**Kick-off: winch-drawn mortar spraying machine for relining pipes**

Our contract crews reline worn concrete pipes and culverts too small to work in upright. We want a machine that a winch draws through the pipe while a spinning head throws mortar on the wall behind it. We'll build 25 a year, for our crews and for hire.

**The work**
- Round pipes of 750 to 1,300 mm bore, with the spinner within 20 mm of the pipe's centre.
- The machine must never touch fresh lining, and must climb joint steps of 25 mm.
- Mortar arrives at 20 to 40 L/min and must leave the head at 17 m/s or more to stick. Both flanks of lengthwise ribs must be covered.

**What it connects to**
- Mortar: DN25 hose with a cam coupling, G1 thread. A blockage can bring the pump to 40 bar.
- Trailer compressor: 3.2 m³/min at 6 bar, never over 7.
- Nothing above 24 V enters the pipe.
- Winch: 6 mm rope; its clutch slips at 1 kN. The tow point is proved to 5 kN. If one side of the machine catches, nothing may bend.

**Handling and safety**
- Two people lift it: 50 kg at most without hoses. With its rope fittings it is no longer than 1.7 m, for the van.
- Someone beside the machine can stop it: spinner at rest within 3 s, pump and winch off. It can be locked off for cleaning.
- Everything gets wet, alkaline and gritty. The mortar path is washed with water daily, without dismantling. Parts that mortar wears are replaceable one by one.

**Cost**
- Works cost of €12,000 or less without hoses. At 25 a year I won't pay for costly tooling that serves only this product.

Processes and suppliers are open.

The designer's answer:

**How fast, and what turns it**

The mortar sets the drive. At 40 L/min and about 2.1 kg/L, 1.4 kg/s must leave at 17 m/s or more. Blades whose tips run at 40.5 mm radius reach 471 rad/s × 0.0405 m = 19.1 m/s at 4,500 rpm. Throwing takes 1.4 × 0.0405 × 19.1 = 1.1 N m. I allow as much again for shear in the mortar, so 2.2 N m. A head twice as wide at half the speed needs the same power but twice the torque, and so a bigger motor. I stay small and fast: an 82 mm spinner and a motor of 1.5 kW, which is 3.2 N m at 4,500 rpm.

Electric drive is out, since 1.5 kW at 24 V is 63 A down a long cable. Hydraulics add a power pack and oil lines. The compressor is already there, so it's an air motor. A sliding-vane motor reverses by swapping inlet and exhaust, and running both ways covers both flanks of a lengthwise rib. The blades are therefore radial and symmetric.

**Getting mortar to the axis**

I could buy a motor, couple it to the spinner and feed mortar in from the side. That adds a coupling and a chamber to the overhang, and the mortar enters off centre. The alternative is a motor with a hollow shaft and a fixed tube through it, so that the mortar arrives on the axis and the head stays short. I know of no such motor for sale, so we make it. That is the dearest decision here, and the frame must pay for it.

The sizes grow outward from the mortar. A 25 mm bore passes 40 L/min at 1.4 m/s. The feed tube is 30 mm outside, the shaft's bore 32, and its bearing seats 40, for two 6908 bearings. The rotor is 77.84 mm across in an 84 mm bore set 3 mm off centre, which leaves 0.08 mm at the seal line. Six phenolic vanes slide in it. Grooves in both end plates lead inlet air under them: 0.6 MPa × 4 × 69.8 mm = 168 N on each, so they seal from rest.

I estimate that 3.3 N m or more is left at 4,500 rpm after friction, and 2.7 with both head silencers half blocked, against the 2.2 needed. There is no governor. Throats of 10 mm in the rear cover choke the inlets. I estimate 7,100 to 8,800 rpm when the mortar stops, under the bearings' 10,000.

**Keeping grit out of a motor full of holes**

The only place where spinner and fixed tube meet in mortar is the nose. The tube's mouth stands 3 mm beyond the nose cone, so mortar leaves past the joint. Two PTFE lip seals in the cone run on the tube, with a grease-filled lantern ring between them. Whatever passes both is thrown out through three holes in the hub. At the hub's back its skirt overlaps a collar on the front plate, followed by a wiper, a grease room and the air seal.

A 40 bar blockage puts 2.7 kN on the nose circlip (4 MPa on the ring between 42 and 30 mm). At the inlet it pushes with 3.4 kN over a 33 mm seal, against about 20 kN from two M8 screws. The tube's wall sees 4 × 12.5 / 2.5 = 20 MPa.

Tube, cone, disc and deflector are hardened 420 stainless, and the blades 450 HB wear steel. Each comes out separately.

**Centring in any bore**

Wheels would have bearings in wet mortar, so the sled slides on two flat steel skids. The head hangs off the trailing end, with more than 250 mm between the spray and the skids, and the winch draws everything away from the lining. The toes towards the winch rise 30 mm for the 25 mm joints.

One 63.5 mm square tube, 1,100 mm long, carries it all. Screw jacks or scissor legs would set more finely, but their threads and joints clog. I use four 30 × 4 tube legs at 45 degrees, pinned in sleeves at 50 mm steps. The sleeves cross over the beam in pairs, the left one 35 mm nearer the head than the right. The head stands on a square post with 25 mm steps. Pins carry each setting, and clamp screws take out the play. Together they centre the spinner in bores from about 670 to 1,460 mm. In the pipe each skid rides on its lower edge, which will wear first.

The head's post is solid 30 mm bar and its cradle 10 mm plate, because a running speed of 75 Hz is close to where such a head rocks. I estimate 85 Hz or more, barely over the 83 Hz of its fastest work.

**When one skid catches**

The clutch slips at 1 kN, and a breakaway swivel parts at 1.5 kN if it doesn't. With one skid held and the legs fully out, each of its two legs takes 750 N. At the first pin hole outside the sleeve that gives 750 × 381 / 1,330 = 215 MPa, in S355.

At the 5 kN proof load the eye pulls 155 mm below the tow post's socket: 775 N m over about 4,250 mm³, or 182 MPa. The socket's foot is levered away from the beam with 12.5 kN, so a gusset ties it back.

**Twenty-five a year**

The cost aim rules out patterns and dies. The frame is sawn stock tube, bar and angle with laser-cut plates, jig-welded and zinc plated. The motor's body and end plates are iron, turned, milled and ground; hard-wearing rounds are turned, hardened and, where seals or fits need it, ground. Valves, bearings, seals, pins and couplings are bought.

**Air, stopping and hoses**

A lock-out valve with a red palm button and a hand-lever reversing valve sit on the beam's left side. Two whip hoses run to the motor. A blow on the button shuts and vents the air, and a pressure switch opens a 24 V loop that drops pump and winch. A padlock holds the valve shut. The mortar hose is lashed to the right leg at the winch end.

**Assembly and service**

Weld and plate the frame, pin on the legs and skids, then fit the tow post and valves. The motor is built from the rear plate forward. A shim behind the shaft's collar is ground to gauge, so that the rotor runs 0.07 mm off each plate. Hub, cone, blades and disc follow, then the feed tube from behind. The whole head is balanced in its own bearings. For the daily wash, water follows the mortar with the spinner running, and then the nose is greased. A worn feed tube is a bench job: the nose cone comes off first.

**Check against the brief**

- Bore and centring: met, 750 to 1,300 mm, within 13 mm by the head's steps.
- Clear of fresh lining: met, as the skids lead the spray by over 250 mm. Joint steps: toes rise 30 mm; the climb is to be tested.
- Mortar at 20 to 40 L/min: torque to be tested. Leaving speed: 19 m/s if the motor holds 4,500 rpm under load, so to be tested with it. Both flanks: the motor reverses, but the second pass must wait until the first layer has set, or the skids touch it; coverage is to be tried.
- Mortar connection: met, G1 and DN25. 40 bar: the loads above are carried on paper, but the nose seals are sold for 10 bar, so a type for 40 must be found; pressure test to come.
- Air: I estimate 2.8 m³/min against 3.2; to be tested. Voltage: met, 24 V.
- Tow proof and a caught skid: the bar and, in plain drag, the legs stay under yield on paper. The gusset, and the legs' side load as the sled slews, are to be worked out before release; the welds are to be proved by pulling.
- Stop within 3 s: about 2 s estimated, to be tested. Pump and winch off: the sled has the switch, and the trailer needs a safety relay to act on it. Lock-off: provided.
- Mass: met. The pieces add up to about 43 kg against the 50 allowed; the 39 kg in the program is an early, low estimate. Length: met, 1,482 mm.
- Wash and wear parts: provided, except that blades are changed as a matched set of three, which needs your consent; the wash is to be tried with real mortar.
- Wet, alkaline and gritty: open. Fresh mortar attacks zinc plating and, where paint chips, the aluminium valves, so the sled needs an alkali-proof coat.
- Cost: not costed; quotes must show €12,000 or less. Stock sections, laser-cut plate, bought valves and no tooling beyond simple jigs serve it.

Weak spots still open: the free speed rests on throats and valves alone, so it must be measured before the first job, and the throats narrowed if it nears 10,000 rpm. The whole sled also yaws at an estimated 55 to 73 Hz, which overlaps the 67 to 83 Hz of its work. Stresses there are to be worked out, and the first sled needs a shake test; if it rocks, post or legs must be stiffer. Half-blocked silencers eat about half of the torque margin.

design.py (build123d, millimetres) builds the pieces and their assembly, and ends with product, the parts list, where each made piece names the folder of its shop programs. Its other words: bodies: what moves as one, the first standing still; joins: how the copies of a body hold; joints: a tree, each at 0 in the pose drawn; after: joints that move first; holds_by: the pair that keeps a setting, or hand, or load; flexible: thin and springy; stops: copies that meet at the end of a range; followers: pushed along until they touch; rolls: how it runs on the floor; cables: drawn only; order: each copy with the way it comes from, and how far; show: about six seconds of the product at work; comes_out: pulls right out; slack: loose by nature, but captive; along: threaded on before the wire is fixed; bends: pressed aside as the other moves; yearly: how many are made in a year; spec: the ratings, loads, sizes and flows of such a product; drives: what moves each axis; tools: tool points with their payload. Part 1 of 3:

FILE: design.py
"""Mortar spincaster on a winch-drawn skid sled. x across the pipe, y towards the winch, z up."""

import math

from build123d import *


# ---------------------------------------------------------------- sled
LEG_ANGLE = 45  # each side of upright
LEG_D, LEG_L = 30, 500
LEG_WALL = 4
LEG_REACH = 453  # from where the legs cross to the skid
LEG_PITCH, LEG_HOLES = 50, 9
LEG_SET = 6  # the hole that is pinned, counted from the foot's
LEG_Y, LEG_SPAN = 226, 790  # left front leg; front to rear leg
SLEEVE_D, SLEEVE_WALL, SLEEVE_L = 35, 2, 205
PIN_END = 25  # from the lower end of a leg, sleeve or foot socket to its pin
SLEEVE_CLAMP = PIN_END + LEG_PITCH / 2  # the screw bears between two holes
FOOT_L = 54
LOCK_PIN_D, LEG_HOLE = 6, 6.5
POST_PIN_D, SOCKET_HOLE = 8, 8.5
POST_HOLE = 9.5  # wider than the socket's, so that the clamp screw presses the post on the socket's wall and not on the pin
CLAMP_D, CLAMP_L, CLAMP_HOLE, CLAMP_PITCH = 8, 16, 9, 1.25
WELD_NUT_H = 6.5  # DIN 929 M8
LOOP_ROD, LOOP_W, LOOP_H, LOOP_R, LOOP_BACK = 5, 48, 52, 10, 280  # holds the air line and the stop cable, behind the reversing valve
DRAIN_D, DRAIN_END = 10, 40  # under the beam
CUT_EDGE = 0.5  # chamfer on the cut edges of pieces that are too long for the tumbler

SKID_W, SKID_T, SKID_BEND_R, SKID_CORNER = 50, 6, 12, 3
SKID_FLAT, SKID_AHEAD = 910, 32  # the flat begins ahead of the left front leg; the two skids' tips stand level
SKID_HEEL = 32, 18  # length and angle of the turned-up end under the head
SKID_TOE = 70, 25  # the end that leads towards the winch rises 30, to climb a pipe joint or a layer of lining
SKID_DRAIN_D = 8  # under each foot socket, for a left or a right skid
STUB_D, STUB_WALL, STUB_L = 20, 2, 36
STUB_AHEAD = 125  # of the rear leg

BEAM_W, BEAM_WALL, BEAM_R, BEAM_L = 63.5, 3, 6, 1100
CAP_T, CAP_INSET = 3, 1
RIDGE_W, RIDGE_T, RIDGE_L = 50, 4, 60  # angle on the beam's corners, between two saddles; the sleeves lie on it
SADDLE_T, SADDLE_W, SADDLE_SKIRT, SADDLE_PLAY = 5, 76, 58, 0.8
SADDLE_VENT_D = 8
SOCKET_W, SOCKET_WALL, SOCKET_R, SOCKET_L = 36, 2.5, 4, 104
SOCKET_BELOW, SOCKET_PIN = 3, 86  # its foot under the beam; its pin and clamp screw over that
POST_W, POST_R = 30, 3  # both posts are solid bar
POST_PITCH, POST_HOLES = 25, 6
HEAD_POST_L, HEAD_POST_PIN = 201, 80
TOW_POST_L, TOW_POST_PIN = 400, 285
TOW_HOLE_D, TOW_HOLE_Z = 8, 13
EYE_T, EYE_W, EYE_REACH, EYE_HOLE, EYE_Z = 10, 44, 30, 20, 44
GUSSET_T, GUSSET_W, GUSSET_UNDER, GUSSET_END, GUSSET_CORNER, GUSSET_PLAY = 5, 56, 30, 20, 8, 0.8  # ties the tow socket's foot to the beam

CRADLE_T, CRADLE_L, CRADLE_ANGLE, CRADLE_BEND_R, CRADLE_CORNER_R = 10, 82, 60, 16, 5
CRADLE_DEPTH, CRADLE_ARM = 70, 60  # floor under the spin axis; arm from the floor's corner
CRADLE_AHEAD = 25  # its front edge from the post's middle, with a land for the weld round the post
CRADLE_BOLTS = (14, -4)  # along the head from the middle of the motor
CRADLE_BOLT_D, CRADLE_BOLT_L, CRADLE_BOLT_HOLE = 8, 20, 10
CRADLE_TAP, CRADLE_DRILL = 10.5, 12.6

# Stop valve and reversing valve, on a plate on the beam's left side
VALVE_Y, VALVE_T, VALVE_PORTS = 600, 50, 42  # the reversing valve's middle; both valves' height over the plate; between two ports of one face
REVERSER_W, REVERSER_HOLES, LEVER_THROW = 94, 81, 60  # at either detent its lever leaves the screws free
STOP_L, STOP_W, STOP_HOLES, STOP_STROKE = 80, 56, 56, 12
UNION_L, SWITCH_AT = 100, (20, 6)  # between the valves; the gauge port on the stop valve's outlet side
VALVE_PLATE_T, VALVE_PLATE_W, VALVE_PLATE_L, VALVE_PLATE_R = 6, 104, 344, 8
VALVE_SCREW_D, VALVE_SCREW_L, VALVE_SCREW_HOLE = 6, 60, 6.6
G34_D, G34_PITCH, G34_L, G34_DEPTH = 26.44, 1.814, 13, 16  # G3/4 valve ports
G14_D, G14_PITCH, G14_L, PLUG_D, PLUG_PITCH, PLUG_L = 13.16, 1.337, 9, 12, 1, 8  # the pressure switch's G1/4 port and M12 plug

# ---------------------------------------------------------------- head: z runs from the middle of the motor to the spinner
MOTOR_Y = 23
DRUM_D, EDGE, RIM = 115, 0.5, 1.5  # EDGE, RIM: chamfers
SCREW_D, SCREW_R, SCREWS = 5, 50.5, 8
SCREW_HOLE, SCREW_SINK_D, SCREW_SINK, SCREW_TAP, SCREW_DRILL = 5.5, 9.5, 5, 11.5, 14
SINK_EDGE = 0.3  # chamfer at the counterbores' mouths
FRONT_T, FRONT_SCREW_L = 37, 40
REAR_T, COVER_T, REAR_SCREW_L = 25, 30, 60

# Reversible vane motor with a hollow shaft, rated 1.5 kW at 4,500 rpm and 6 bar
ROOM_L, GASKET_T = 70, 0.1  # body, rotor and end plates are ground; the gaskets are shim film
BODY_L = ROOM_L - 2 * GASKET_T
BORE_D, BORE_OFFSET, BORE_EDGE = 84, 3, 0.3
ROTOR_PLAY, ROTOR_GAP = 0.14, 0.08  # at both ends together; at the seal line, where seats, dowels and fits stray by 0.075 at most
ROTOR_D, ROTOR_L, ROTOR_BORE = BORE_D - 2 * (BORE_OFFSET + ROTOR_GAP), ROOM_L - ROTOR_PLAY, 41
VANES, VANE_T, VANE_H, VANE_L = 6, 4, 13.85, 69.8
SLOT_W, SLOT_FLOOR = 4.1, 24.5
DOWEL_D, DOWEL_L, DOWEL_DEPTH, DOWEL_ANGLES = 5, 16, 9, (0, 180)
DOWEL_SLOT_L, DOWEL_SLOT_W = 6, 5.02  # an end plate has a reamed hole for the right dowel, and for the left a slot, a slip fit, that points at that hole
SEAL_ANGLE = 270  # where the rotor comes closest to the bore
INLET_PAST, INLET_END, EXHAUST_PAST = 45, 77, 157.5  # degrees past the seal, both ways: an inlet, the middle of its pocket's round end, an exhaust
PORT_R, PORT_D, PORT_DEPTH, POCKET_R = 45.5, 11, 18, 39  # the pockets feed until 84 degrees past the seal, and exhaust from 150 to 210
KIDNEY_W, KIDNEY_DEPTH, KIDNEY_SPAN, KIDNEY_FEED_W = 4, 2, (12, 141), 6  # grooves that lead each inlet's air under the vanes, over these degrees past the seal
THROAT_D = 10  # the inlets are choked in the cover, which limits the free speed; the two exhausts keep their full bore
G38_D, G38_PITCH, G38_TAP, G38_DRILL = 16.66, 1.337, 12, 15  # G3/8 air ports

# Bearings, seals and shaft
BEARING_BORE, BEARING_D, BEARING_W = 40, 62, 12  # 6908
BEARING_IN = 6  # from an end plate's inner face
PLATE_WALL, PLATE_BORE, PLATE_RELIEF_D = 4, 44.4, 56
COLLAR_D, COLLAR_IN, SHAFT_BORE, LEAD_IN = 44, 5, 32, 1  # the collar ends COLLAR_IN inside the rear plate
WAVE_BORE, WAVE_D, WAVE_FREE = 51, 61, 3.5  # a wave washer draws the shaft forward with 200 N; air and mortar add up to 200 N each, the same way
GAUGE_LOAD, BEARING_GIVE = 400, 0.07  # N; a bearing's rings then stand so far out of flush (0.06 to 0.10), and within 0.01 of that from 200 to 600 N
SHIM_D, SHIM_BORE = 47, 40.3  # between the collar and the rear bearing; gauged under that load, so that the rotor runs 0.07 off either plate
COVER_SHIM_T, COVER_SHIM_D, COVER_SHIM_BORE = 1, 61.8, 57.5  # between the rear bearing's outer ring and the cover; gauged to the ring's width
PRESS, SLIP, PILOT = 0.01, 0.03, 0.06  # on diameter: k5 bearing seats, ground slip fits, turned spigots
SEAL_SLEEVE_D, SEAL_SLEEVE_L, SEAL_SLEEVE_LEAD = 48, 25, (44.5, 3)  # a lead-in to DIN 3760: its small diameter and its length
FRONT_SEAL_D, FRONT_SEAL_W, FRONT_SEAL_IN = 65, 8, 19.5
CIRCLIP_T, CIRCLIP_GROOVE_D, CIRCLIP_GROOVE_W = 2.5, 68, 2.65  # DIN 472, 65
SEAL_OVER = 0.3  # a PTFE seal's case may be so much wider than its name (ISO 16589); a circlip's groove stands off by this for each seal under it
WIPER_D, WIPER_W = 68, 7
MAZE_D, MAZE_L, MAZE_GAP = 74, 4, 1  # the front plate's collar, which the hub's skirt overlaps
TAIL_D, TAIL_LEAD, REAR_SEAL_D, REAR_SEAL_W, REAR_SEAL_IN = 38, (35, 4), 52, 7, 7
WEEP_D, WEEP_ANGLE, WEEP_ROOM = 4, 270, 5  # drains the gap between shaft and feed tube, behind the rear seal
NUT_D, NUT_W, FINE_PITCH, CREST_D = 56, 12, 1.5, 39.95  # GUK M40x1.5; the front one takes a pronged socket
RELIEF_W, RELIEF_DEPTH = 3, 1.15  # thread run-outs
KEY_W, KEY_H, KEY_L, KEY_SUNK, KEY_RISE = 6, 4, 14, 2.5, 1.7  # low DIN 6885-3 keys, small for the shaft because its wall is thin
KEY_ANGLES = (0, 180)  # keys and keyways stand in opposite pairs, which keeps the balance
CORD, CORD_DEPTH, CORD_ROOM, PORT_RING = 2, 1.5, 2.6, 12  # O-rings and their grooves
GREASE_HOLE, NIPPLE_ANGLE, NIPPLE_D, NIPPLE_H, NIPPLE_WELL_D, NIPPLE_TAP, NIPPLE_DRILL = 2.5, 180, 6, 3, 11, 7.5, 10

# Spinner
SPIN_RPM, BALANCE_GRADE, BLADE_MATCH = 4500, 2.5, 0.2  # at work; G, to ISO 21940; grams between the blades of a set
SPINNER_D, DISC_T, DEFLECTOR_D, DEFLECTOR_SEAM = 82, 9, 46, 1
HUB_L, HUB_SEAT_L, HUB_RECESS_D, THROW_OFF_D, THROW_OFF_Z = 44, 18, 58, 6, 33
BLADES, BLADE_PHASE, BLADE_SCREW_R, BLADE_SCREW_L, BLADE_SINK_D = 3, 83, 34, 55, 11.2  # ISO 10642 M5
BLADE_T, BLADE_L, BLADE_ROOT, BLADE_TIP, BLADE_CORNER = 15, 21, 19, 40.5, 3
TENON_W, TENON_H, TENON_ROOT, TENON_TIP, TENON_CORNER, SEAT_PLAY, SEAT_DEPTH, SEAT_R = 10, 2, 27, 38, 2.5, 0.1, 2.5, 0.5
DEFLECTOR_RIM_D, DEFLECTOR_RIM_T, DEFLECTOR_BASE_D, DEFLECTOR_TIP_D, DEFLECTOR_H, DEFLECTOR_PLAY = 51, 3, 34, 4, 15, 0.15
CONE_T, CONE_SPIGOT_L, CONE_BASE_D, CONE_TOP_D, CONE_RISE, CONE_BORE = 16, 8, 37, 33, 2, 31
NOSE_SEAL_D, NOSE_SEAL_W, NOSE_SEAL_GAP, NOSE_WALL = 42, 6, 5, 2  # two seals behind the cone's floor, with a lantern ring full of grease between them
LANTERN_D, LANTERN_BORE, LANTERN_FLANGE, LANTERN_GROOVE_D, LANTERN_HOLE, LANTERN_HOLES = 41.9, 36, 1.2, 39.6, 2, 6
NOSE_CIRCLIP_T, NOSE_GROOVE_D, NOSE_GROOVE_W = 1.75, 44.5, 1.85  # DIN 472, 42

# Mortar path
MORTAR_BORE, FEED_D, FEED_COLLAR_D, FEED_COLLAR_T, FEED_LEAD = 25, 30, 38, 5, (27.5, 3)
FEED_FLANGE_D, FEED_FLANGE_T = 44, 3  # the collar's rim stands off the cover, for two levers
FEED_PROUD = 3  # its mouth stands beyond the nose cone, between the blades
CHAMBER_D, CHAMBER_EAR_D, CHAMBER_GAP = 50, 20, 0.1  # it stands off the cover, so that it clamps the feed tube's collar
CHAMBER_SCREW_D, CHAMBER_SCREW_R, CHAMBER_SCREW_L, CHAMBER_ANGLES = 8, 34, 40, (0, 180)
CHAMBER_HOLE, CHAMBER_TAP, CHAMBER_DRILL = 9, 13, 15.5
G1_D, G1_PITCH, G1_L, G1_RELIEF_D, G1_RELIEF_W = 33.25, 2.309, 20, 33.6, 4  # G1 mortar inlet
INLET_SEAL_D, INLET_SEAL_T, INLET_SEAL_ROOM = 33, 3, 2.4
ADAPTOR_HEX_L, ADAPTOR_NOSE_D, ADAPTOR_NOSE_L, COUPLER_L = 10, 35, 33, 90  # DN25 mortar cam coupling
COUPLER_TURN = 25  # its levers clear the sleeves with the head right down
AIR_COUPLING_L, VALVE_TAIL_L, LINE_TAIL_L = 38, 42, 60
MORTAR_HOSE_D, AIR_HOSE_D, AIR_LINE_D, STOP_CABLE_D, ROPE_D = 40, 20, 34, 6, 6
TIE_D, TIE_REACH, TIE_TURNS, TIE_PITCH = 5, 180, 4, 8  # a rubber cord lashes the mortar hose to the right rear leg; it is untied to set the legs

# ---------------------------------------------------------------- places that follow from the sizes
SIN, COS = math.sin(math.radians(LEG_ANGLE)), math.cos(math.radians(LEG_ANGLE))
CROSS_Z = (LEG_REACH + SKID_T) * COS + (SKID_W / 2 - CUT_EDGE) * SIN
SLEEVE_REACH = LEG_REACH - LEG_SET * LEG_PITCH
BEAM_DROP = BEAM_W / 2 - 2 * BEAM_R + (BEAM_R + RIDGE_T + SLEEVE_D / 2) / SIN  # from where the legs cross to the beam's top
RIDGE_Z = CROSS_Z - SLEEVE_D / 2 / SIN
BEAM_Z = CROSS_Z - BEAM_DROP - BEAM_W / 2
SOCKET_Z = BEAM_Z - BEAM_W / 2 - SOCKET_BELOW
GUSSET_Z = BEAM_Z - BEAM_W / 2 - GUSSET_T
POST_PIN_Z = SOCKET_Z + SOCKET_PIN
HEAD_POST_Y, TOW_POST_Y = -SOCKET_W / 2, BEAM_L + 2 * CAP_T + SOCKET_W / 2
CRADLE_Z = POST_PIN_Z - HEAD_POST_PIN + HEAD_POST_L
CRADLE_Y = HEAD_POST_Y - CRADLE_AHEAD
AXIS_Z = CRADLE_Z + CRADLE_T + CRADLE_DEPTH
TOW_Y, TOW_Z = TOW_POST_Y + POST_W / 2, POST_PIN_Z - TOW_POST_PIN + EYE_Z
CRADLE_ANGLES = (270 - CRADLE_ANGLE, 270 + CRADLE_ANGLE)
CRADLE_CORNER = (DRUM_D / 2 - CRADLE_DEPTH * math.cos(math.radians(CRADLE_ANGLE))) / math.sin(math.radians(CRADLE_ANGLE))
CRADLE_HOLES = [MOTOR_Y - z - CRADLE_Y for z in CRADLE_BOLTS]
SCREW_ANGLES = [(k + 0.5) * 360 / SCREWS for k in range(SCREWS)]
FRONT_DOWELS, REAR_DOWELS = (dict(zip(("hole", "slot"), angles)) for angles in (DOWEL_ANGLES, DOWEL_ANGLES[::-1]))  # the two plates face each other
INLET_ANGLES, INLET_ENDS, EXHAUST_ANGLES = ([(SEAL_ANGLE + side * past) % 360 for side in (-1, 1)] for past in (INLET_PAST, INLET_END, EXHAUST_PAST))
PORT_ANGLES = INLET_ANGLES + EXHAUST_ANGLES
REAR_SCREW_ANGLES = [angle for angle in SCREW_ANGLES if angle not in EXHAUST_ANGLES] + [SEAL_ANGLE - 180]  # one screw stands between the exhausts
LANTERN_ANGLES = [k * 360 / LANTERN_HOLES for k in range(LANTERN_HOLES)]
BLADE_ANGLES = [k * 360 / BLADES for k in range(BLADES)]
GAP_ANGLES = [angle + 180 / BLADES for angle in BLADE_ANGLES]
KIDNEY_R, KIDNEY_FEED_R = SLOT_FLOOR + KIDNEY_W / 2, SLOT_FLOOR + KIDNEY_W
KIDNEYS = [sorted(SEAL_ANGLE + side * past for past in KIDNEY_SPAN) for side in (-1, 1)]
POCKETS = [(Vector(PORT_R, 0).rotate(Axis.Z, port), Vector(POCKET_R, 0).rotate(Axis.Z, end)) for port, end in zip(PORT_ANGLES, INLET_ENDS + EXHAUST_ANGLES)]
VANE_ANGLES = [(k + 0.5) * 360 / VANES for k in range(VANES)]
SKID_Y = LEG_Y - SKID_AHEAD + SKID_FLAT / 2
SKID_DRAINS = [LEG_Y + span + stagger - SKID_Y for span in (0, LEG_SPAN) for stagger in (0, SLEEVE_D)]
LEG_HOLE_Z = [PIN_END + k * LEG_PITCH for k in range(LEG_HOLES)]
HEAD_POST_HOLE_Z = [HEAD_POST_PIN + (k - 2) * POST_PITCH for k in range(POST_HOLES)]
TOW_POST_HOLE_Z = [TOW_POST_PIN - k * POST_PITCH for k in range(POST_HOLES)]
STOP_AT = Vector(2 * G34_L - UNION_L - (REVERSER_W + STOP_L) / 2, -VALVE_PORTS / 2)  # on the valve plate: x points to the head, y up
REVERSER_SCREWS = [Vector(x, y) * REVERSER_HOLES / 2 for x in (-1, 1) for y in (-1, 1)]
STOP_SCREWS = [Vector(x * STOP_HOLES / 2, VALVE_SCREW_D + 1 - STOP_W / 2) for x in (-1, 1)]
VALVE_SCREWS = REVERSER_SCREWS + [STOP_AT + screw for screw in STOP_SCREWS]

BEARING_AT = ROOM_L / 2 + BEARING_IN  # inner face of either bearing
BEARING_END = BEARING_AT + BEARING_W
HUB_AT = ROOM_L / 2 + FRONT_T + MAZE_GAP
HUB_SKIRT = BEARING_END + SEAL_SLEEVE_L - HUB_AT
NUT_AT = HUB_AT + HUB_SKIRT + HUB_SEAT_L
CONE_AT = HUB_AT + HUB_L
BLADE_AT = CONE_AT + CONE_T
DISC_AT = BLADE_AT + BLADE_L
COVER_AT = ROOM_L / 2 + REAR_T  # this and the next four lie behind the middle
FEED_AT = COVER_AT + COVER_T
CHAMBER_AT = FEED_AT + CHAMBER_GAP
INLET_AT = FEED_AT + FEED_COLLAR_T + INLET_SEAL_ROOM + G1_L
COUPLER_AT = INLET_AT + ADAPTOR_HEX_L + 3
CHAMBER_L, CHAMBER_RECESS = INLET_AT - CHAMBER_AT, FEED_COLLAR_T - CHAMBER_GAP
CHAMBER_SLANT = math.asin((CHAMBER_D - CHAMBER_EAR_D) / 2 / CHAMBER_SCREW_R)  # of its flanks
CHAMBER_ALONG, CHAMBER_ACROSS = CHAMBER_D / 2 / math.sin(CHAMBER_SLANT), CHAMBER_D / 2 / math.cos(CHAMBER_SLANT)  # where they would meet
SHAFT_NOSE, SHAFT_TAIL = NUT_AT + NUT_W + 1, -(COVER_AT + REAR_SEAL_IN + REAR_SEAL_W + 1)
COLLAR_AT, ROTOR_SEAT_END = -ROOM_L / 2 - COLLAR_IN, ROTOR_L / 2 - 1  # the seat ends inside the rotor, so that the spacer clamps it on the collar
SHIM_T = BEARING_IN - BEARING_GIVE - COLLAR_IN
KEYS = [(0, ROTOR_BORE / 2), (NUT_AT - HUB_SEAT_L / 2 - 1, BEARING_BORE / 2)]  # middle, radius of the seat
FEED_L = FEED_AT + BLADE_AT + CONE_RISE + FEED_PROUD
CIRCLIP_IN = FRONT_SEAL_IN + FRONT_SEAL_W + SEAL_OVER
WIPER_IN = FRONT_T + MAZE_L - WIPER_W
GREASE_AT = CIRCLIP_IN + CIRCLIP_T + 0.5
NOSE_SEALS = [CONE_T - NOSE_WALL - k * (NOSE_SEAL_W + NOSE_SEAL_GAP) for k in (1, 0)]  # their open sides, in the nose cone
NOSE_CIRCLIP_AT = NOSE_SEALS[0] - NOSE_SEAL_W - len(NOSE_SEALS) * SEAL_OVER
NOSE_GREASE_AT = NOSE_SEALS[0] + NOSE_SEAL_GAP - GREASE_HOLE / 2 - 0.25
WEEP_AT = REAR_SEAL_IN + REAR_SEAL_W + WEEP_ROOM / 2
SPIGOT_L = REAR_T - BEARING_IN - BEARING_W - COVER_SHIM_T


def steps(*rows):
    """A turned face from rows of (diameter, from, to), each with chamfers at its two ends if it has any."""
    return [corner for d, z0, z1, *c in rows for corner in ((d, z0, c[0] if c else 0), (d, z1, c[1] if c else 0))]


# Turned sections, as (outside, inside), both along rising z.
LEG = steps((LEG_D, 0, LEG_L, CUT_EDGE, CUT_EDGE)), steps((LEG_D - 2 * LEG_WALL, 0, LEG_L, CUT_EDGE, CUT_EDGE))
BODY = steps((DRUM_D, -BODY_L / 2, BODY_L / 2, EDGE, EDGE)), steps((0, -BODY_L / 2, BODY_L / 2))
FRONT_PLATE = steps((DRUM_D, 0, FRONT_T, EDGE, RIM), (MAZE_D, FRONT_T, FRONT_T + MAZE_L, 0, EDGE)), steps(
    (PLATE_BORE, 0, PLATE_WALL, 0.2, 0),
    (BEARING_D, PLATE_WALL, FRONT_SEAL_IN, 0, EDGE),
    (FRONT_SEAL_D, FRONT_SEAL_IN, WIPER_IN, 0, EDGE),
    (WIPER_D, WIPER_IN, FRONT_T + MAZE_L, 0, EDGE))
REAR_PLATE = steps((DRUM_D, 0, REAR_T, EDGE, EDGE)), steps(
    (PLATE_BORE, 0, PLATE_WALL, 0.2, 0),
    (PLATE_RELIEF_D, PLATE_WALL, BEARING_IN),
    (BEARING_D, BEARING_IN, REAR_T - CORD_DEPTH, 0, 0.3),
    (BEARING_D + 2 * CORD_ROOM, REAR_T - CORD_DEPTH, REAR_T))
COVER = steps((BEARING_D - PILOT, -SPIGOT_L, 0, EDGE, 0), (DRUM_D, 0, COVER_T, EDGE, RIM)), steps(
    (NUT_D + 1.5, -SPIGOT_L, REAR_SEAL_IN),
    (REAR_SEAL_D, REAR_SEAL_IN, REAR_SEAL_IN + REAR_SEAL_W, EDGE, 0),
    (TAIL_D + 4, REAR_SEAL_IN + REAR_SEAL_W, REAR_SEAL_IN + REAR_SEAL_W + WEEP_ROOM),
    (FEED_D, REAR_SEAL_IN + REAR_SEAL_W + WEEP_ROOM, COVER_T, EDGE, EDGE))
SHAFT = [(TAIL_LEAD[0], SHAFT_TAIL, 0), *steps(
    (TAIL_D, SHAFT_TAIL + TAIL_LEAD[1], -BEARING_END - NUT_W - 0.5 - LEAD_IN),
    (CREST_D, -BEARING_END - NUT_W - 0.5, 1 - BEARING_END),
    (BEARING_BORE + PRESS, 1 + LEAD_IN - BEARING_END, COLLAR_AT),
    (COLLAR_D, COLLAR_AT, -ROTOR_L / 2, 0.2, 0.2),
    (ROTOR_BORE - SLIP, -ROTOR_L / 2, ROTOR_SEAT_END - LEAD_IN),
    (BEARING_BORE + PRESS, ROTOR_SEAT_END, BEARING_END - LEAD_IN),
    (BEARING_BORE - SLIP, BEARING_END, NUT_AT - LEAD_IN),
    (CREST_D, NUT_AT, SHAFT_NOSE, 0, 1))], steps((SHAFT_BORE, SHAFT_TAIL, SHAFT_NOSE, EDGE, EDGE))
SHAFT_RELIEFS = (1 - BEARING_END - RELIEF_W, NUT_AT + 1 - RELIEF_W)
ROTOR = steps((ROTOR_D, -ROTOR_L / 2, ROTOR_L / 2)), steps((ROTOR_BORE, -ROTOR_L / 2, ROTOR_L / 2, 0.3, 0.3))
SPACER_L = BEARING_AT - ROTOR_L / 2
SPACER = steps((COLLAR_D, 0, SPACER_L, 0.2, 0.2)), steps((BEARING_BORE + 0.1, 0, SPACER_L, 0.3, 0.3))
SEAL_SLEEVE = [(SEAL_SLEEVE_LEAD[0], 0, 0), *steps((SEAL_SLEEVE_D, SEAL_SLEEVE_LEAD[1], SEAL_SLEEVE_L - SEAL_SLEEVE_LEAD[1])), (SEAL_SLEEVE_LEAD[0], SEAL_SLEEVE_L, 0)], steps(
    (BEARING_BORE, 0, SEAL_SLEEVE_L, 0.3, 0.3))
HUB = steps((SPINNER_D, 0, HUB_L, EDGE, EDGE)), steps(
    (MAZE_D + 2 * MAZE_GAP, 0, HUB_SKIRT, EDGE, 0),
    (BEARING_BORE, HUB_SKIRT, HUB_SKIRT + HUB_SEAT_L, EDGE, EDGE),
    (HUB_RECESS_D, HUB_SKIRT + HUB_SEAT_L, HUB_L, 0, EDGE))
CONE = [*steps((HUB_RECESS_D - PILOT, -CONE_SPIGOT_L, 0, EDGE, 0), (SPINNER_D, 0, CONE_T, EDGE, EDGE)), (CONE_BASE_D, CONE_T, 0), (CONE_TOP_D, CONE_T + CONE_RISE, 0)], steps(
    (NOSE_SEAL_D, -CONE_SPIGOT_L, NOSE_SEALS[1], 1, 0),
    (CONE_BORE, NOSE_SEALS[1], CONE_T + CONE_RISE))
LANTERN = steps((LANTERN_D, 0, NOSE_SEAL_GAP, 0.3, 0.3)), steps((CONE_BORE, 0, LANTERN_FLANGE), (LANTERN_BORE, LANTERN_FLANGE, NOSE_SEAL_GAP, 0, 0.3))
DISC = steps((SPINNER_D, 0, DISC_T, EDGE, EDGE)), steps(
    (DEFLECTOR_RIM_D + 0.3, 0, DEFLECTOR_RIM_T, 0.3, 0),
    (DEFLECTOR_D, DEFLECTOR_RIM_T, DISC_T, EDGE, DEFLECTOR_SEAM))
DEFLECTOR = [(DEFLECTOR_TIP_D, -DEFLECTOR_H, 0), (DEFLECTOR_BASE_D, 0, 0), *steps(
    (DEFLECTOR_RIM_D, 0, DEFLECTOR_RIM_T, 0, EDGE),
    (DEFLECTOR_D - DEFLECTOR_PLAY, DEFLECTOR_RIM_T, DISC_T, 0, DEFLECTOR_SEAM))], steps((0, -DEFLECTOR_H, DISC_T))
FEED_TUBE = [*steps(
    (FEED_FLANGE_D, -FEED_COLLAR_T, FEED_FLANGE_T - FEED_COLLAR_T, EDGE, EDGE),
    (FEED_COLLAR_D, FEED_FLANGE_T - FEED_COLLAR_T, 0, 0, EDGE),
    (FEED_D - SLIP, 0, FEED_L - FEED_LEAD[1])), (FEED_LEAD[0], FEED_L, 0)], steps((MORTAR_BORE, -FEED_COLLAR_T, FEED_L))
CHAMBER_BORE = steps(
    (FEED_FLANGE_D + 0.1, 0, CHAMBER_RECESS),
    (G1_RELIEF_D, CHAMBER_RECESS, CHAMBER_RECESS + G1_RELIEF_W),
    (G1_D, CHAMBER_RECESS + G1_RELIEF_W, CHAMBER_L))

UP = (Align.CENTER, Align.CENTER, Align.MIN)


def contour(outside, inside):
    """The corners (radius, z) of a turned section, up the outside and back down the inside, with their chamfers."""
    loop = [(Vector(d / 2, z), c) for d, z, c in outside + inside[::-1]]
    corners = []
    for k, (point, c) in enumerate(loop):
        beside = loop[k - 1][0], loop[(k + 1) % len(loop)][0]
        corners += [point + (other - point).normalized() * c for other in beside] if c else [point]
    return [(p.X, p.Y) for p in corners]


def section(outside, inside):
    with BuildSketch(Plane.XZ) as sketch:
        Polygon(*contour(outside, inside), align=None)
    return sketch.sketch


def annulus(d, bore, z0, z1, edge=0):
    """The section of a plain ring."""
    return section(steps((d, z0, z1, edge, edge)), steps((bore, z0, z1, edge, edge)))


def polar(radius, angles, z=0):
    return [(radius * math.cos(math.radians(a)), radius * math.sin(math.radians(a)), z) for a in angles]


def radial(angle, radius, z):
    """A plane on the side of a round piece, looking outward."""
    return Plane(polar(radius, [angle], z)[0], x_dir=(0, 0, 1), z_dir=polar(1, [angle])[0])


def trough(half, arms, thickness, radius):
    """The section of a strip with its left and right ends (arm, angle) bent up: underside on y = 0, half and arm measured inside, to the sharp corner."""
    sides = []
    for side, (arm, angle) in zip((-1, 1), arms):
        a = math.radians(angle)
        x, y = half + arm * math.cos(a), thickness + arm * math.sin(a)
        corners = [(half, thickness), (x, y), (x + thickness * math.sin(a), y - thickness * math.cos(a)), (half + thickness * math.tan(a / 2), 0)]
        sides.append([(side * u, v) for u, v in corners])
    with BuildSketch() as sketch:
        Polygon(*sides[0], *sides[1][::-1], align=None)
        fillet(sketch.vertices().filter_by(lambda v: abs(v.Y) < 1e-6), radius + thickness)
        fillet(sketch.vertices().filter_by(lambda v: abs(abs(v.X) - half) < 1e-6), radius)
    return sketch.sketch


def square_tube(width, wall, radius):
    with BuildSketch() as sketch:
        RectangleRounded(width, width, radius)
        RectangleRounded(width - 2 * wall, width - 2 * wall, radius - wall, mode=Mode.SUBTRACT)
    return sketch.sketch


def round_tube(d, wall):
    with BuildSketch() as sketch:
        Circle(d / 2)
        Circle(d / 2 - wall, mode=Mode.SUBTRACT)
    return sketch.sketch


def hexagon(across_flats, z=0):
    with BuildSketch(Plane.XY.offset(z)) as sketch:
        RegularPolygon(across_flats / 2, 6, major_radius=False)
    return sketch.sketch


def ends(part):
    """The outlines of a piece's lowest and highest face."""
    faces = part.faces().sort_by(Axis.Z)
    return faces[0].outer_wire().edges() + faces[-1].outer_wire().edges()


# ---------------------------------------------------------------- pieces of the sled
def make_beam():
    with BuildPart() as beam:
        extrude(square_tube(BEAM_W, BEAM_WALL, BEAM_R), BEAM_L)
        chamfer(ends(beam), CUT_EDGE)
        with Locations(*[radial(90, BEAM_W / 2, z) for z in (DRAIN_END, BEAM_L - DRAIN_END)]):
            CounterSinkHole(DRAIN_D / 2, DRAIN_D / 2 + CUT_EDGE, 2 * BEAM_WALL, counter_sink_angle=90)
    return beam.part


def make_beam_cap():
    with BuildPart() as cap:
        with BuildSketch():
            RectangleRounded(BEAM_W - 2 * CAP_INSET, BEAM_W - 2 * CAP_INSET, BEAM_R - CAP_INSET)
        extrude(amount=CAP_T)
    return cap.part


def make_saddle():
    """Straddles the beam, whose top is y = 0, and closes one end of a ridge."""
    apex = BEAM_DROP - SLEEVE_D / 2 / SIN
    eaves = apex - SADDLE_W / 2 * COS / SIN
    with BuildPart() as saddle:
        with BuildSketch():
            Polygon((-SADDLE_W / 2, -SADDLE_SKIRT), (SADDLE_W / 2, -SADDLE_SKIRT), (SADDLE_W / 2, eaves), (0, apex), (-SADDLE_W / 2, eaves), align=None)
            RectangleRounded(BEAM_W + SADDLE_PLAY, 2 * BEAM_W, BEAM_R, align=(Align.CENTER, Align.MAX), mode=Mode.SUBTRACT)
            Circle(SADDLE_VENT_D / 2, mode=Mode.SUBTRACT)
        extrude(amount=SADDLE_T)
    return saddle.part


def make_ridge():
    with BuildPart() as ridge:
        with BuildSketch():
            Rectangle(RIDGE_W, RIDGE_T, align=(Align.MIN, Align.MIN))
            Rectangle(RIDGE_T, RIDGE_W, align=(Align.MIN, Align.MIN))
        extrude(amount=RIDGE_L)
    return ridge.part


def make_tow_gusset():
    """The socket's middle is the origin; the beam lies towards -y, and the window bears on the socket's far wall."""
    with BuildPart() as gusset:
        with BuildSketch():
            with Locations((0, (GUSSET_END - GUSSET_UNDER) / 2)):
                RectangleRounded(GUSSET_W, GUSSET_UNDER + SOCKET_W + GUSSET_END, GUSSET_CORNER)
            with Locations((0, -GUSSET_PLAY / 2)):
                RectangleRounded(SOCKET_W + GUSSET_PLAY, SOCKET_W + GUSSET_PLAY, SOCKET_R, mode=Mode.SUBTRACT)
        extrude(amount=GUSSET_T)
    return gusset.part


def make_hose_loop():
    with BuildPart() as loop:
        with BuildLine() as path:
            FilletPolyline((0, -LOOP_W / 2), (LOOP_H, -LOOP_W / 2), (LOOP_H, LOOP_W / 2), (0, LOOP_W / 2), radius=LOOP_R)
        with BuildSketch(Plane((0, -LOOP_W / 2, 0), z_dir=(1, 0, 0))):
            Circle(LOOP_ROD / 2)
        sweep(path=path.line)
    return loop.part


def make_valve_plate():
    """The reversing valve's middle is the origin. The tapped holes lie over and under the beam"""
    with BuildPart() as plate:
        with BuildSketch() as outline:
            Rectangle(VALVE_PLATE_W, VALVE_PLATE_W)
            with Locations((VALVE_PLATE_W / 2, -VALVE_PLATE_W / 2)):
                Rectangle(VALVE_PLATE_L, VALVE_PLATE_W - VALVE_PORTS, align=(Align.MAX, Align.MIN))
            fillet(outline.vertices(), VALVE_PLATE_R)
        extrude(amount=VALVE_PLATE_T)
        chamfer(ends(plate), CUT_EDGE)
        with Locations(*VALVE_SCREWS):
            Hole(VALVE_SCREW_D / 2)
    return plate.part


def make_post_socket():
    with BuildPart() as socket:
        extrude(square_tube(SOCKET_W, SOCKET_WALL, SOCKET_R), SOCKET_L)
        with Locations(radial(0, SOCKET_W / 2, SOCKET_PIN)):
            Hole(SOCKET_HOLE / 2)
        with Locations(radial(90, SOCKET_W / 2, SOCKET_PIN)):
            Hole(CLAMP_HOLE / 2, SOCKET_W / 4)
    return socket.part


def make_leg_sleeve():
    with BuildPart() as sleeve:
        extrude(round_tube(SLEEVE_D, SLEEVE_WALL), SLEEVE_L)
        with Locations(radial(90, SLEEVE_D / 2, PIN_END)):
            Hole(LEG_HOLE / 2)
        with Locations(radial(90, SLEEVE_D / 2, SLEEVE_CLAMP)):
            Hole(CLAMP_HOLE / 2, SLEEVE_D / 4)
    return sleeve.part


def make_leg():
    with BuildPart() as leg:
        revolve(section(*LEG), Axis.Z)
        with Locations(*[radial(angle, LEG_D / 2, z) for angle in (90, 270) for z in LEG_HOLE_Z]):
            CounterSinkHole(LEG_HOLE / 2, LEG_HOLE / 2 + CUT_EDGE, LEG_D / 2, counter_sink_angle=90)
    return leg.part


def make_foot_socket():
    with BuildPart() as socket:
        extrude(round_tube(SLEEVE_D, SLEEVE_WALL), FOOT_L)
        with Locations(radial(90, SLEEVE_D / 2, PIN_END)):
            Hole(LEG_HOLE / 2)
    return socket.part


def make_skid():
    with BuildPart() as skid:
        extrude(Plane.YZ * trough(SKID_FLAT / 2, (SKID_HEEL, SKID_TOE), SKID_T, SKID_BEND_R), SKID_W / 2, both=True)
        fillet(skid.edges().filter_by(lambda e: abs(e.length - SKID_T) < 1e-3 and e.center().Z > SKID_T), SKID_CORNER)
        chamfer(skid.edges().filter_by(lambda e: min(abs(e.length - SKID_T), abs(e.length - SKID_W)) > 1e-3), CUT_EDGE)
        with Locations(*[(0, y) for y in SKID_DRAINS]):
            Hole(SKID_DRAIN_D / 2)
        chamfer(skid.edges(Select.LAST).filter_by(GeomType.CIRCLE), CUT_EDGE)
    return skid.part


def make_skid_stub():
    with BuildPart() as stub:
        extrude(round_tube(STUB_D, STUB_WALL), STUB_L)
    return stub.part


def make_head_post():
    """On solid bar and the thick cradle the head rocks at 85 Hz or more, over the 67 to 83 Hz of its work. With 7.5 g of mortar caked on the rim,
    the bar has 7 MPa either way at the cradle at 4,500 rpm, and under 20 at any speed; the weld's throat has 0.6 of that."""
    with BuildPart() as post:
        with BuildSketch():
            RectangleRounded(POST_W, POST_W, POST_R)
        extrude(amount=HEAD_POST_L)
        with Locations(*[radial(0, POST_W / 2, z) for z in HEAD_POST_HOLE_Z]):
            Hole(POST_HOLE / 2)
    return post.part


def make_tow_post():
    with BuildPart() as post:
        with BuildSketch():
            RectangleRounded(POST_W, POST_W, POST_R)
        extrude(amount=TOW_POST_L)
        chamfer(ends(post), CUT_EDGE)
        with Locations(*[radial(0, POST_W / 2, z) for z in TOW_POST_HOLE_Z]):
            Hole(POST_HOLE / 2)
        with Locations(radial(90, POST_W / 2, TOW_HOLE_Z)):
            Hole(TOW_HOLE_D / 2)
        chamfer(post.edges().filter_by(GeomType.CIRCLE).filter_by(lambda e: e.is_closed), CUT_EDGE)
    return post.part


def make_tow_eye():
    with BuildPart() as eye:
        with BuildSketch():
            Rectangle(EYE_REACH, EYE_W, align=(Align.MIN, Align.CENTER))
            with Locations((EYE_REACH, 0)):
                Circle(EYE_W / 2)
                Circle(EYE_HOLE / 2, mode=Mode.SUBTRACT)
        extrude(amount=EYE_T)
    return eye.part


def make_cradle():
    """A vee that the drum is bolted into; its front edge is y = 0."""
    with BuildPart() as cradle:
        extrude(Plane.XZ * trough(CRADLE_CORNER, [(CRADLE_ARM, CRADLE_ANGLE)] * 2, CRADLE_T, CRADLE_BEND_R), CRADLE_L, dir=(0, 1, 0))
        fillet(cradle.edges().filter_by(lambda e: abs(e.length - CRADLE_T) < 1e-3 and e.center().Z > CRADLE_ARM / 2), CRADLE_CORNER_R)
        for angle in CRADLE_ANGLES:
            with Locations(*[Pos(0, 0, CRADLE_T + CRADLE_DEPTH) * Rot(90, 0, 0) * radial(angle, DRUM_D / 2, -y).location for y in CRADLE_HOLES]):
                Hole(CRADLE_BOLT_HOLE / 2, 2 * CRADLE_T)
    return cradle.part


# ---------------------------------------------------------------- pieces of the motor
def pockets():
    """From each port to the bore: the inlets' run along it, the exhausts' straight in."""
    with BuildSketch() as sketch:
        for port, end in POCKETS:
            SlotCenterPoint((port + end) / 2, port, PORT_D)
    return sketch.sketch


def make_motor_body():
    with BuildPart() as body:
        revolve(section(*BODY), Axis.Z)
        with Locations((0, BORE_OFFSET)):
            Hole(BORE_D / 2)
        chamfer(body.edges().filter_by(GeomType.CIRCLE).filter_by(lambda e: abs(e.radius - BORE_D / 2) < 1e-6), BORE_EDGE)
        with BuildSketch(Plane.XY.offset(-BODY_L / 2)):
            add(pockets())
        extrude(amount=PORT_DEPTH, dir=(0, 0, 1), mode=Mode.SUBTRACT)
        for z, screws in ((-BODY_L / 2, REAR_SCREW_ANGLES), (BODY_L / 2, SCREW_ANGLES)):
            with Locations(*polar(SCREW_R, screws, z)):
                Hole(SCREW_D / 2, SCREW_DRILL)
            with Locations(*polar(SCREW_R, DOWEL_ANGLES, z)):
                Hole(DOWEL_D / 2, DOWEL_DEPTH)
        with Locations(*[radial(angle, DRUM_D / 2, z) for angle in CRADLE_ANGLES for z in CRADLE_BOLTS]):
            Hole(CRADLE_BOLT_D / 2, CRADLE_DRILL)
    return body.part


def gasket_outline(screws):
    with BuildSketch() as sketch:
        Circle(DRUM_D / 2 - EDGE)
        with Locations((0, BORE_OFFSET)):
            Circle(BORE_D / 2 + EDGE, mode=Mode.SUBTRACT)
        with Locations(*polar(SCREW_R, [*screws, *DOWEL_ANGLES])):
            Circle(SCREW_HOLE / 2, mode=Mode.SUBTRACT)
    return sketch.sketch


def make_gasket():
    """At the rear."""
    with BuildPart() as gasket:
        with BuildSketch():
            add(gasket_outline(REAR_SCREW_ANGLES))
            add(pockets(), mode=Mode.SUBTRACT)
        extrude(amount=GASKET_T)
    return gasket.part


def make_front_gasket():
    with BuildPart() as gasket:
        extrude(gasket_outline(SCREW_ANGLES), GASKET_T)
    return gasket.part


def kidneys():
    """Two grooves that open the slots' floors to an inlet each. Both end plates have them, so the air doesn't push the rotor along."""
    with BuildSketch() as sketch:
        for start, end in KIDNEYS:
            with BuildLine(mode=Mode.PRIVATE) as arc:
                CenterArc((0, 0), KIDNEY_R, start, end - start)
            SlotArc(arc.edge(), KIDNEY_W)
    return sketch.sketch


def dowel_slot(angle):
    """It keeps the plate from turning about the other dowel, and leaves their distance free. Across it, towards the seal line, both dowels locate."""
    with BuildSketch() as sketch:
        with PolarLocations(SCREW_R, 1, angle):
            SlotOverall(DOWEL_SLOT_L, DOWEL_SLOT_W)
    return sketch.sketch


def make_front_plate():
    with BuildPart() as plate:
        revolve(section(*FRONT_PLATE), Axis.Z)
        revolve(annulus(CIRCLIP_GROOVE_D, BEARING_D, CIRCLIP_IN, CIRCLIP_IN + CIRCLIP_GROOVE_W), Axis.Z, mode=Mode.SUBTRACT)
        extrude(kidneys(), KIDNEY_DEPTH, dir=(0, 0, 1), mode=Mode.SUBTRACT)
        with Locations(*polar(SCREW_R, SCREW_ANGLES, FRONT_T)):
            CounterBoreHole(SCREW_HOLE / 2, SCREW_SINK_D / 2, SCREW_SINK)
            CounterSinkHole(SCREW_SINK_D / 2, SCREW_SINK_D / 2 + SINK_EDGE, SCREW_SINK, counter_sink_angle=90)
        with Locations(*polar(SCREW_R, [FRONT_DOWELS["hole"]])):
            Hole(DOWEL_D / 2, DOWEL_DEPTH)
        extrude(dowel_slot(FRONT_DOWELS["slot"]), DOWEL_DEPTH, mode=Mode.SUBTRACT)
        # Grease goes in between the air seal and the wiper, lifts the wiper's lip, and drives the grit out from under the hub's skirt
        with Locations(radial(NIPPLE_ANGLE, DRUM_D / 2, GREASE_AT)):
            Hole(NIPPLE_D / 2, NIPPLE_DRILL)
            Hole(GREASE_HOLE / 2, DRUM_D / 3)
    return plate.part


def make_rear_plate():
    with BuildPart() as plate:
        revolve(section(*REAR_PLATE), Axis.Z)
        with BuildSketch():
            add(kidneys())
            for middle, port in zip(polar((KIDNEY_FEED_R + PORT_R) / 2, INLET_ANGLES), polar(PORT_R, INLET_ANGLES)):
                SlotCenterPoint(middle, port, KIDNEY_FEED_W)
        extrude(amount=KIDNEY_DEPTH, mode=Mode.SUBTRACT)
        with Locations(*polar(SCREW_R, REAR_SCREW_ANGLES, REAR_T)):
            Hole(SCREW_HOLE / 2)
        with Locations(*polar(PORT_R, PORT_ANGLES, REAR_T)):
            CounterBoreHole(PORT_D / 2, PORT_RING / 2 + CORD_ROOM, CORD_DEPTH)
        with Locations(*polar(SCREW_R, [REAR_DOWELS["hole"]])):
            Hole(DOWEL_D / 2, DOWEL_DEPTH)
        extrude(dowel_slot(REAR_DOWELS["slot"]), DOWEL_DEPTH, mode=Mode.SUBTRACT)
    return plate.part


def make_cover():
    """Its spigot enters the rear plate before the seal's lip meets the shaft's lead-in."""
    with BuildPart() as cover:
        revolve(section(*COVER), Axis.Z)
        with Locations(*polar(SCREW_R, REAR_SCREW_ANGLES, COVER_T)):
            CounterBoreHole(SCREW_HOLE / 2, SCREW_SINK_D / 2, SCREW_SINK)
        for angles, d in ((INLET_ANGLES, THROAT_D), (EXHAUST_ANGLES, PORT_D)):
            with Locations(*polar(PORT_R, angles, COVER_T)):
                CounterBoreHole(d / 2, G38_D / 2, G38_DRILL)
        with Locations(*polar(CHAMBER_SCREW_R, CHAMBER_ANGLES, COVER_T)):
            Hole(CHAMBER_SCREW_D / 2, CHAMBER_DRILL)
        with Locations(radial(WEEP_ANGLE, DRUM_D / 2, WEEP_AT)):
            Hole(WEEP_D / 2, DRUM_D / 2)
    return cover.part


def make_shaft():
    with BuildPart() as shaft:
        revolve(section(*SHAFT), Axis.Z)
        for z in SHAFT_RELIEFS:
            revolve(annulus(COLLAR_D, BEARING_BORE - 2 * RELIEF_DEPTH, z, z + RELIEF_W), Axis.Z, mode=Mode.SUBTRACT)
        for z, radius in KEYS:
            with BuildSketch(*[radial(angle, radius - KEY_SUNK, z) for angle in KEY_ANGLES]):
                SlotOverall(KEY_L, KEY_W)
            extrude(amount=KEY_H, mode=Mode.SUBTRACT)
    return shaft.part


def keyways(bore):
    """The section of a hub's two opposite keyways, along x."""
    with BuildSketch() as sketch:
        Rectangle(bore + 2 * KEY_RISE, KEY_W)
    return sketch.sketch


def make_rotor():
    with BuildPart() as rotor:
        revolve(section(*ROTOR), Axis.Z)
        with PolarLocations(SLOT_FLOOR, VANES, VANE_ANGLES[0]):
            Box(ROTOR_D / 2, SLOT_W, ROOM_L, align=(Align.MIN, Align.CENTER, Align.CENTER), mode=Mode.SUBTRACT)
        extrude(keyways(ROTOR_BORE), ROOM_L / 2, both=True, mode=Mode.SUBTRACT)
    return rotor.part


def make_vane():
    """Its heel is x = 0."""
    with BuildPart() as vane:
        with BuildSketch():
            Rectangle(VANE_H - VANE_T / 2, VANE_T, align=(Align.MIN, Align.CENTER))
            with Locations((VANE_H - VANE_T / 2, 0)):
                Circle(VANE_T / 2)
        extrude(amount=VANE_L / 2, both=True)
    return vane.part


def make_spacer():
    with BuildPart() as spacer:
        revolve(section(*SPACER), Axis.Z)
    return spacer.part

def make_seal_sleeve():
    with BuildPart() as sleeve:
        revolve(section(*SEAL_SLEEVE), Axis.Z)
    return sleeve.part


def make_shim():
    with BuildPart() as shim:
        extrude(round_tube(SHIM_D, (SHIM_D - SHIM_BORE) / 2), SHIM_T)
    return shim.part


def make_cover_shim():
    with BuildPart() as shim:
        extrude(round_tube(COVER_SHIM_D, (COVER_SHIM_D - COVER_SHIM_BORE) / 2), COVER_SHIM_T)
    return shim.part


# ---------------------------------------------------------------- spinner and mortar path
def make_spinner_hub():
    """Three holes just behind the nose cone throw off whatever passes both nose seals, show that these are worn, and drain the nut's recess.
    A hook spanner in one of them holds the hub against its nut."""
    with BuildPart() as hub:
        revolve(section(*HUB), Axis.Z)
        extrude(keyways(BEARING_BORE), HUB_L, mode=Mode.SUBTRACT)
        with Locations(*polar(BLADE_SCREW_R, BLADE_ANGLES, HUB_L)):
            Hole(SCREW_D / 2, SCREW_DRILL)
        with Locations(*[radial(angle, SPINNER_D / 2, THROW_OFF_Z) for angle in GAP_ANGLES]):
            Hole(THROW_OFF_D / 2, SPINNER_D / 4)
    return hub.part


def tenons(angles, play=0, z=0):
    """The outlines of blades' tenons or, with play, of their seats."""
    with BuildSketch(Plane.XY.offset(z)) as sketch:
        with Locations(*[Rot(0, 0, angle) * Pos((TENON_ROOT + TENON_TIP) / 2, 0) for angle in angles]):
            RectangleRounded(TENON_TIP - TENON_ROOT + play, TENON_W + play, TENON_CORNER)
    return sketch.sketch


def make_nose_cone():
    """The spinner's hard floor. It falls away from the feed tube, and holds the two seals that run on it.
    Seal, lantern ring and seal are pressed home on the floor, and a blockage backs them onto the circlip: 40 bar puts 2.7 kN on the circlip, and 16 MPa on its groove's flank."""
    with BuildPart() as cone:
        revolve(section(*CONE), Axis.Z)
        revolve(annulus(NOSE_GROOVE_D, CONE_BORE, NOSE_CIRCLIP_AT - NOSE_GROOVE_W, NOSE_CIRCLIP_AT), Axis.Z, mode=Mode.SUBTRACT)
        extrude(tenons(BLADE_ANGLES, SEAT_PLAY, CONE_T), -SEAT_DEPTH, mode=Mode.SUBTRACT)
        fillet(cone.edges(Select.LAST).group_by(Axis.Z)[0], SEAT_R)
        with Locations(*polar(BLADE_SCREW_R, BLADE_ANGLES, CONE_T)):
            Hole(SCREW_HOLE / 2)
        # Grease goes in between the seals, and is purged past the front lip three times a day, with the stop valve locked; three nipples keep the balance
        with Locations(*[radial(angle, SPINNER_D / 2, NOSE_GREASE_AT) for angle in GAP_ANGLES]):
            CounterBoreHole(NIPPLE_D / 2, NIPPLE_WELL_D / 2, NIPPLE_H, NIPPLE_H + NIPPLE_DRILL)
            Hole(GREASE_HOLE / 2, SPINNER_D / 3)
    return cone.part


def make_lantern_ring():
    """Its flange, at z = 0, backs the front seal to within 0.5 of the feed tube. Its groove takes the grease round to its holes, however it is turned."""
    with BuildPart() as ring:
        revolve(section(*LANTERN), Axis.Z)
        revolve(annulus(NOSE_GROOVE_D, LANTERN_GROOVE_D, LANTERN_FLANGE, NOSE_SEAL_GAP - LANTERN_FLANGE), Axis.Z, mode=Mode.SUBTRACT)
        with Locations(*[radial(angle, LANTERN_D / 2, NOSE_SEAL_GAP / 2) for angle in LANTERN_ANGLES]):
            Hole(LANTERN_HOLE / 2, LANTERN_D / 4)
    return ring.part


def make_blade():
    """Radial and symmetric, so that it throws alike both ways. Its tenons sit in closed seats, which carry its swing.
    Either face has 4.75 over the screw; the set is changed at 3 of wear."""
    with BuildPart() as blade:
        with BuildSketch():
            with Locations((BLADE_ROOT, 0)):
                RectangleRounded(BLADE_TIP - BLADE_ROOT, BLADE_T, BLADE_CORNER, align=(Align.MIN, Align.CENTER))
        extrude(amount=BLADE_L)
        extrude(tenons([0], z=-TENON_H), BLADE_L + 2 * TENON_H)
        with Locations((BLADE_SCREW_R, 0, BLADE_L)):
            Hole(SCREW_HOLE / 2)
    return blade.part


def make_spinner_disc():
    """The blades' tenons centre it in its three seats."""
    with BuildPart() as disc:
        revolve(section(*DISC), Axis.Z)
        extrude(tenons(BLADE_ANGLES, SEAT_PLAY), SEAT_DEPTH, mode=Mode.SUBTRACT)
        fillet(disc.edges(Select.LAST).group_by(Axis.Z)[-1], SEAT_R)
        with Locations(*polar(BLADE_SCREW_R, BLADE_ANGLES, DISC_T)):
            CounterSinkHole(SCREW_HOLE / 2, BLADE_SINK_D / 2, counter_sink_angle=90)
    return disc.part


def make_deflector():
    """The wear plug in the disc, which the stream of mortar meets; the blades hold its rim."""
    with BuildPart() as deflector:
        revolve(section(*DEFLECTOR), Axis.Z)
        fillet(deflector.edges().filter_by(GeomType.CIRCLE).filter_by_position(Axis.Z, DEFLECTOR_RIM_T - 0.1, DEFLECTOR_RIM_T + 0.1).sort_by(SortBy.RADIUS)[0], EDGE)
    return deflector.part


def make_feed_tube():
    """A hard wear liner, held square by its ground collar. It stays in for the wash: with the spinner running, water follows the mortar through the
    one smooth bore and out between the blades, and the nose is then greased. Nothing behind the front lip gets wet.
    A worn tube is changed on the bench, with new seals: the nose cone comes off first, the tube's end is wiped, and two levers under its rim draw it out backwards."""
    with BuildPart() as tube:
        revolve(section(*FEED_TUBE), Axis.Z)
        for z in (0, FEED_FLANGE_T - FEED_COLLAR_T):
            fillet(tube.edges().filter_by(GeomType.CIRCLE).filter_by_position(Axis.Z, z - 0.1, z + 0.1).sort_by(SortBy.RADIUS)[0], EDGE)
    return tube.part


def make_mortar_chamber():
    """An oval gland, which leaves 18 round each air port for a socket. The adaptor in it seals on the feed tube's collar."""
    with BuildPart() as chamber:
        with BuildSketch() as outline:
            Polygon((CHAMBER_ALONG, 0), (0, CHAMBER_ACROSS), (-CHAMBER_ALONG, 0), (0, -CHAMBER_ACROSS), align=None)
            fillet(outline.vertices().filter_by(lambda v: abs(v.Y) < 1e-6), CHAMBER_EAR_D / 2)
            fillet(outline.vertices().filter_by(lambda v: abs(v.X) < 1e-6), CHAMBER_D / 2)
        extrude(amount=CHAMBER_L)
        revolve(section(CHAMBER_BORE, steps((0, 0, CHAMBER_L))), Axis.Z, mode=Mode.SUBTRACT)
        with Locations(*polar(CHAMBER_SCREW_R, CHAMBER_ANGLES, CHAMBER_L)):
            Hole(CHAMBER_HOLE / 2)
    return chamber.part


# ---------------------------------------------------------------- bought parts, to their catalogue sizes
WASHER_BORE, WASHER_D, WASHER_T = 8.4, 16, 1.6  # ISO 7089 M8
BAIL_WIRE, BAIL_PIVOT, BAIL_RISE, BAIL_SPAN, LOCK_PIN_L, POST_PIN_L = 2.5, 3, 19, 39.3, 45, 58
SHACKLE_STOCK, SHACKLE_PIN_D, SHACKLE_JAW, SHACKLE_L = 10, 12, 18, 38
SWIVEL_STOCK, SWIVEL_EYE_R, SWIVEL_L = 8, 19, 84
SPINDLE_D, REVERSER_CAP, SPOOL_D, SPOOL_GUIDE, SWITCH_H, PLUG_OUT = 12, 10, 16, 10, 44, (-28, 0, 8)


def make_cap_screw(length, d=SCREW_D):
    with BuildPart() as screw:
        revolve(section(steps((d, -length, 0, 0.6, 0), (1.5 * d + 1, 0, d, 0, 0.4)), steps((0, -length, d))), Axis.Z)
        extrude(hexagon(d - 1, d), -0.55 * d, mode=Mode.SUBTRACT)
    return screw.part


def make_hex_bolt(length):
    with BuildPart() as bolt:
        revolve(section(steps((CLAMP_D, -length, 0, 0.6, 0)), steps((0, -length, 0))), Axis.Z)
        extrude(hexagon(13), 5.3)
    return bolt.part


def make_blade_screw():
    head = (BLADE_SINK_D - SCREW_D) / 2
    with BuildPart() as screw:
        revolve(section([*steps((SCREW_D, -BLADE_SCREW_L, -head, 0.5, 0)), (BLADE_SINK_D, 0, 0)], steps((0, -BLADE_SCREW_L, 0))), Axis.Z)
        extrude(hexagon(3), -2.2, mode=Mode.SUBTRACT)
    return screw.part


def make_washer():
    with BuildPart() as washer:
        revolve(annulus(WASHER_D, WASHER_BORE, 0, WASHER_T), Axis.Z)
    return washer.part


def make_wave_washer():
    with BuildPart() as washer:
        revolve(annulus(WAVE_D, WAVE_BORE, 0, BEARING_IN + BEARING_GIVE - PLATE_WALL), Axis.Z)
    return washer.part


def make_weld_nut():
    with BuildPart() as nut:
        extrude(hexagon(14), WELD_NUT_H)
        Hole(CLAMP_D / 2)
    return nut.part


def make_dowel():
    with BuildPart() as dowel:
        revolve(section(steps((DOWEL_D, 0, DOWEL_L, EDGE, EDGE)), steps((0, 0, DOWEL_L))), Axis.Z)
    return dowel.part


def make_key():
    with BuildPart() as key:
        with BuildSketch():
            SlotOverall(KEY_L, KEY_W)
        extrude(amount=KEY_H)
    return key.part


def make_bearing_inner():
    with BuildPart() as ring:
        revolve(annulus(47, BEARING_BORE, 0, BEARING_W, 0.6), Axis.Z)
    return ring.part


def make_bearing_outer():
    """With its balls and seals, which stand back from the faces."""
    with BuildPart() as ring:
        revolve(section(steps((BEARING_D, 0, BEARING_W, 0.6, 0.6)), steps((55, 0, 0.5), (47.1, 0.5, BEARING_W - 0.5), (55, BEARING_W - 0.5, BEARING_W))), Axis.Z)
    return ring.part


def make_lip_seal(bore, d, width):
    """Its case is sold oversize, to press into a seat of d. Its open side is z = 0."""
    # The lip is drawn as it lies on the shaft, stretched from its smaller free size
    with BuildPart() as seal:
        revolve(section(steps((d + 0.1, 0, width, 0.6, 0.6)), [(bore + 2, 0, 0), (bore, 2, 0), (bore, 3, 0), (bore + 2, width, 0)]), Axis.Z)
        revolve(annulus(d - 4, bore + 5, 0, width - 2), Axis.Z, mode=Mode.SUBTRACT)
    return seal.part


def make_circlip(groove_d, thickness, beam, lug_d, eye_d):
    """For a bore. beam: its width opposite the gap."""
    inside = groove_d / 2 - beam + 1
    with BuildPart() as clip:
        with BuildSketch():
            Circle(groove_d / 2)
            with Locations((0, 1)):
                Circle(inside, mode=Mode.SUBTRACT)
            with Locations(*polar(inside, (72, 108))):
                Circle(lug_d / 2)
                Circle(eye_d / 2, mode=Mode.SUBTRACT)
            Rectangle(0.4 * inside, groove_d, align=(Align.CENTER, Align.MIN), mode=Mode.SUBTRACT)
        extrude(amount=thickness)
    return clip.part


def make_shaft_nut():
    with BuildPart() as nut:
        revolve(section([(47, 0, 0), (NUT_D, 2, 0), (NUT_D, 9, 0), (50, 9, 0), (50, NUT_W, 1)], steps((BEARING_BORE, 0, NUT_W))), Axis.Z)
        with PolarLocations(NUT_D / 2, 4):
            Box(5, 6, NUT_W, align=UP, mode=Mode.SUBTRACT)
    return nut.part


def make_o_ring(bore):
    with BuildPart() as ring:
        Torus((bore + CORD) / 2, CORD / 2)
    return ring.part


def make_grease_nipple():
    """The flush kind, with a funnel for a pointed nozzle."""
    with BuildPart() as nipple:
        revolve(annulus(NIPPLE_D, 0, -5.5, 0), Axis.Z)
        extrude(hexagon(7), NIPPLE_H)
        with Locations((0, 0, NIPPLE_H)):
            CounterSinkHole(1, 2.5, counter_sink_angle=120)
    return nipple.part
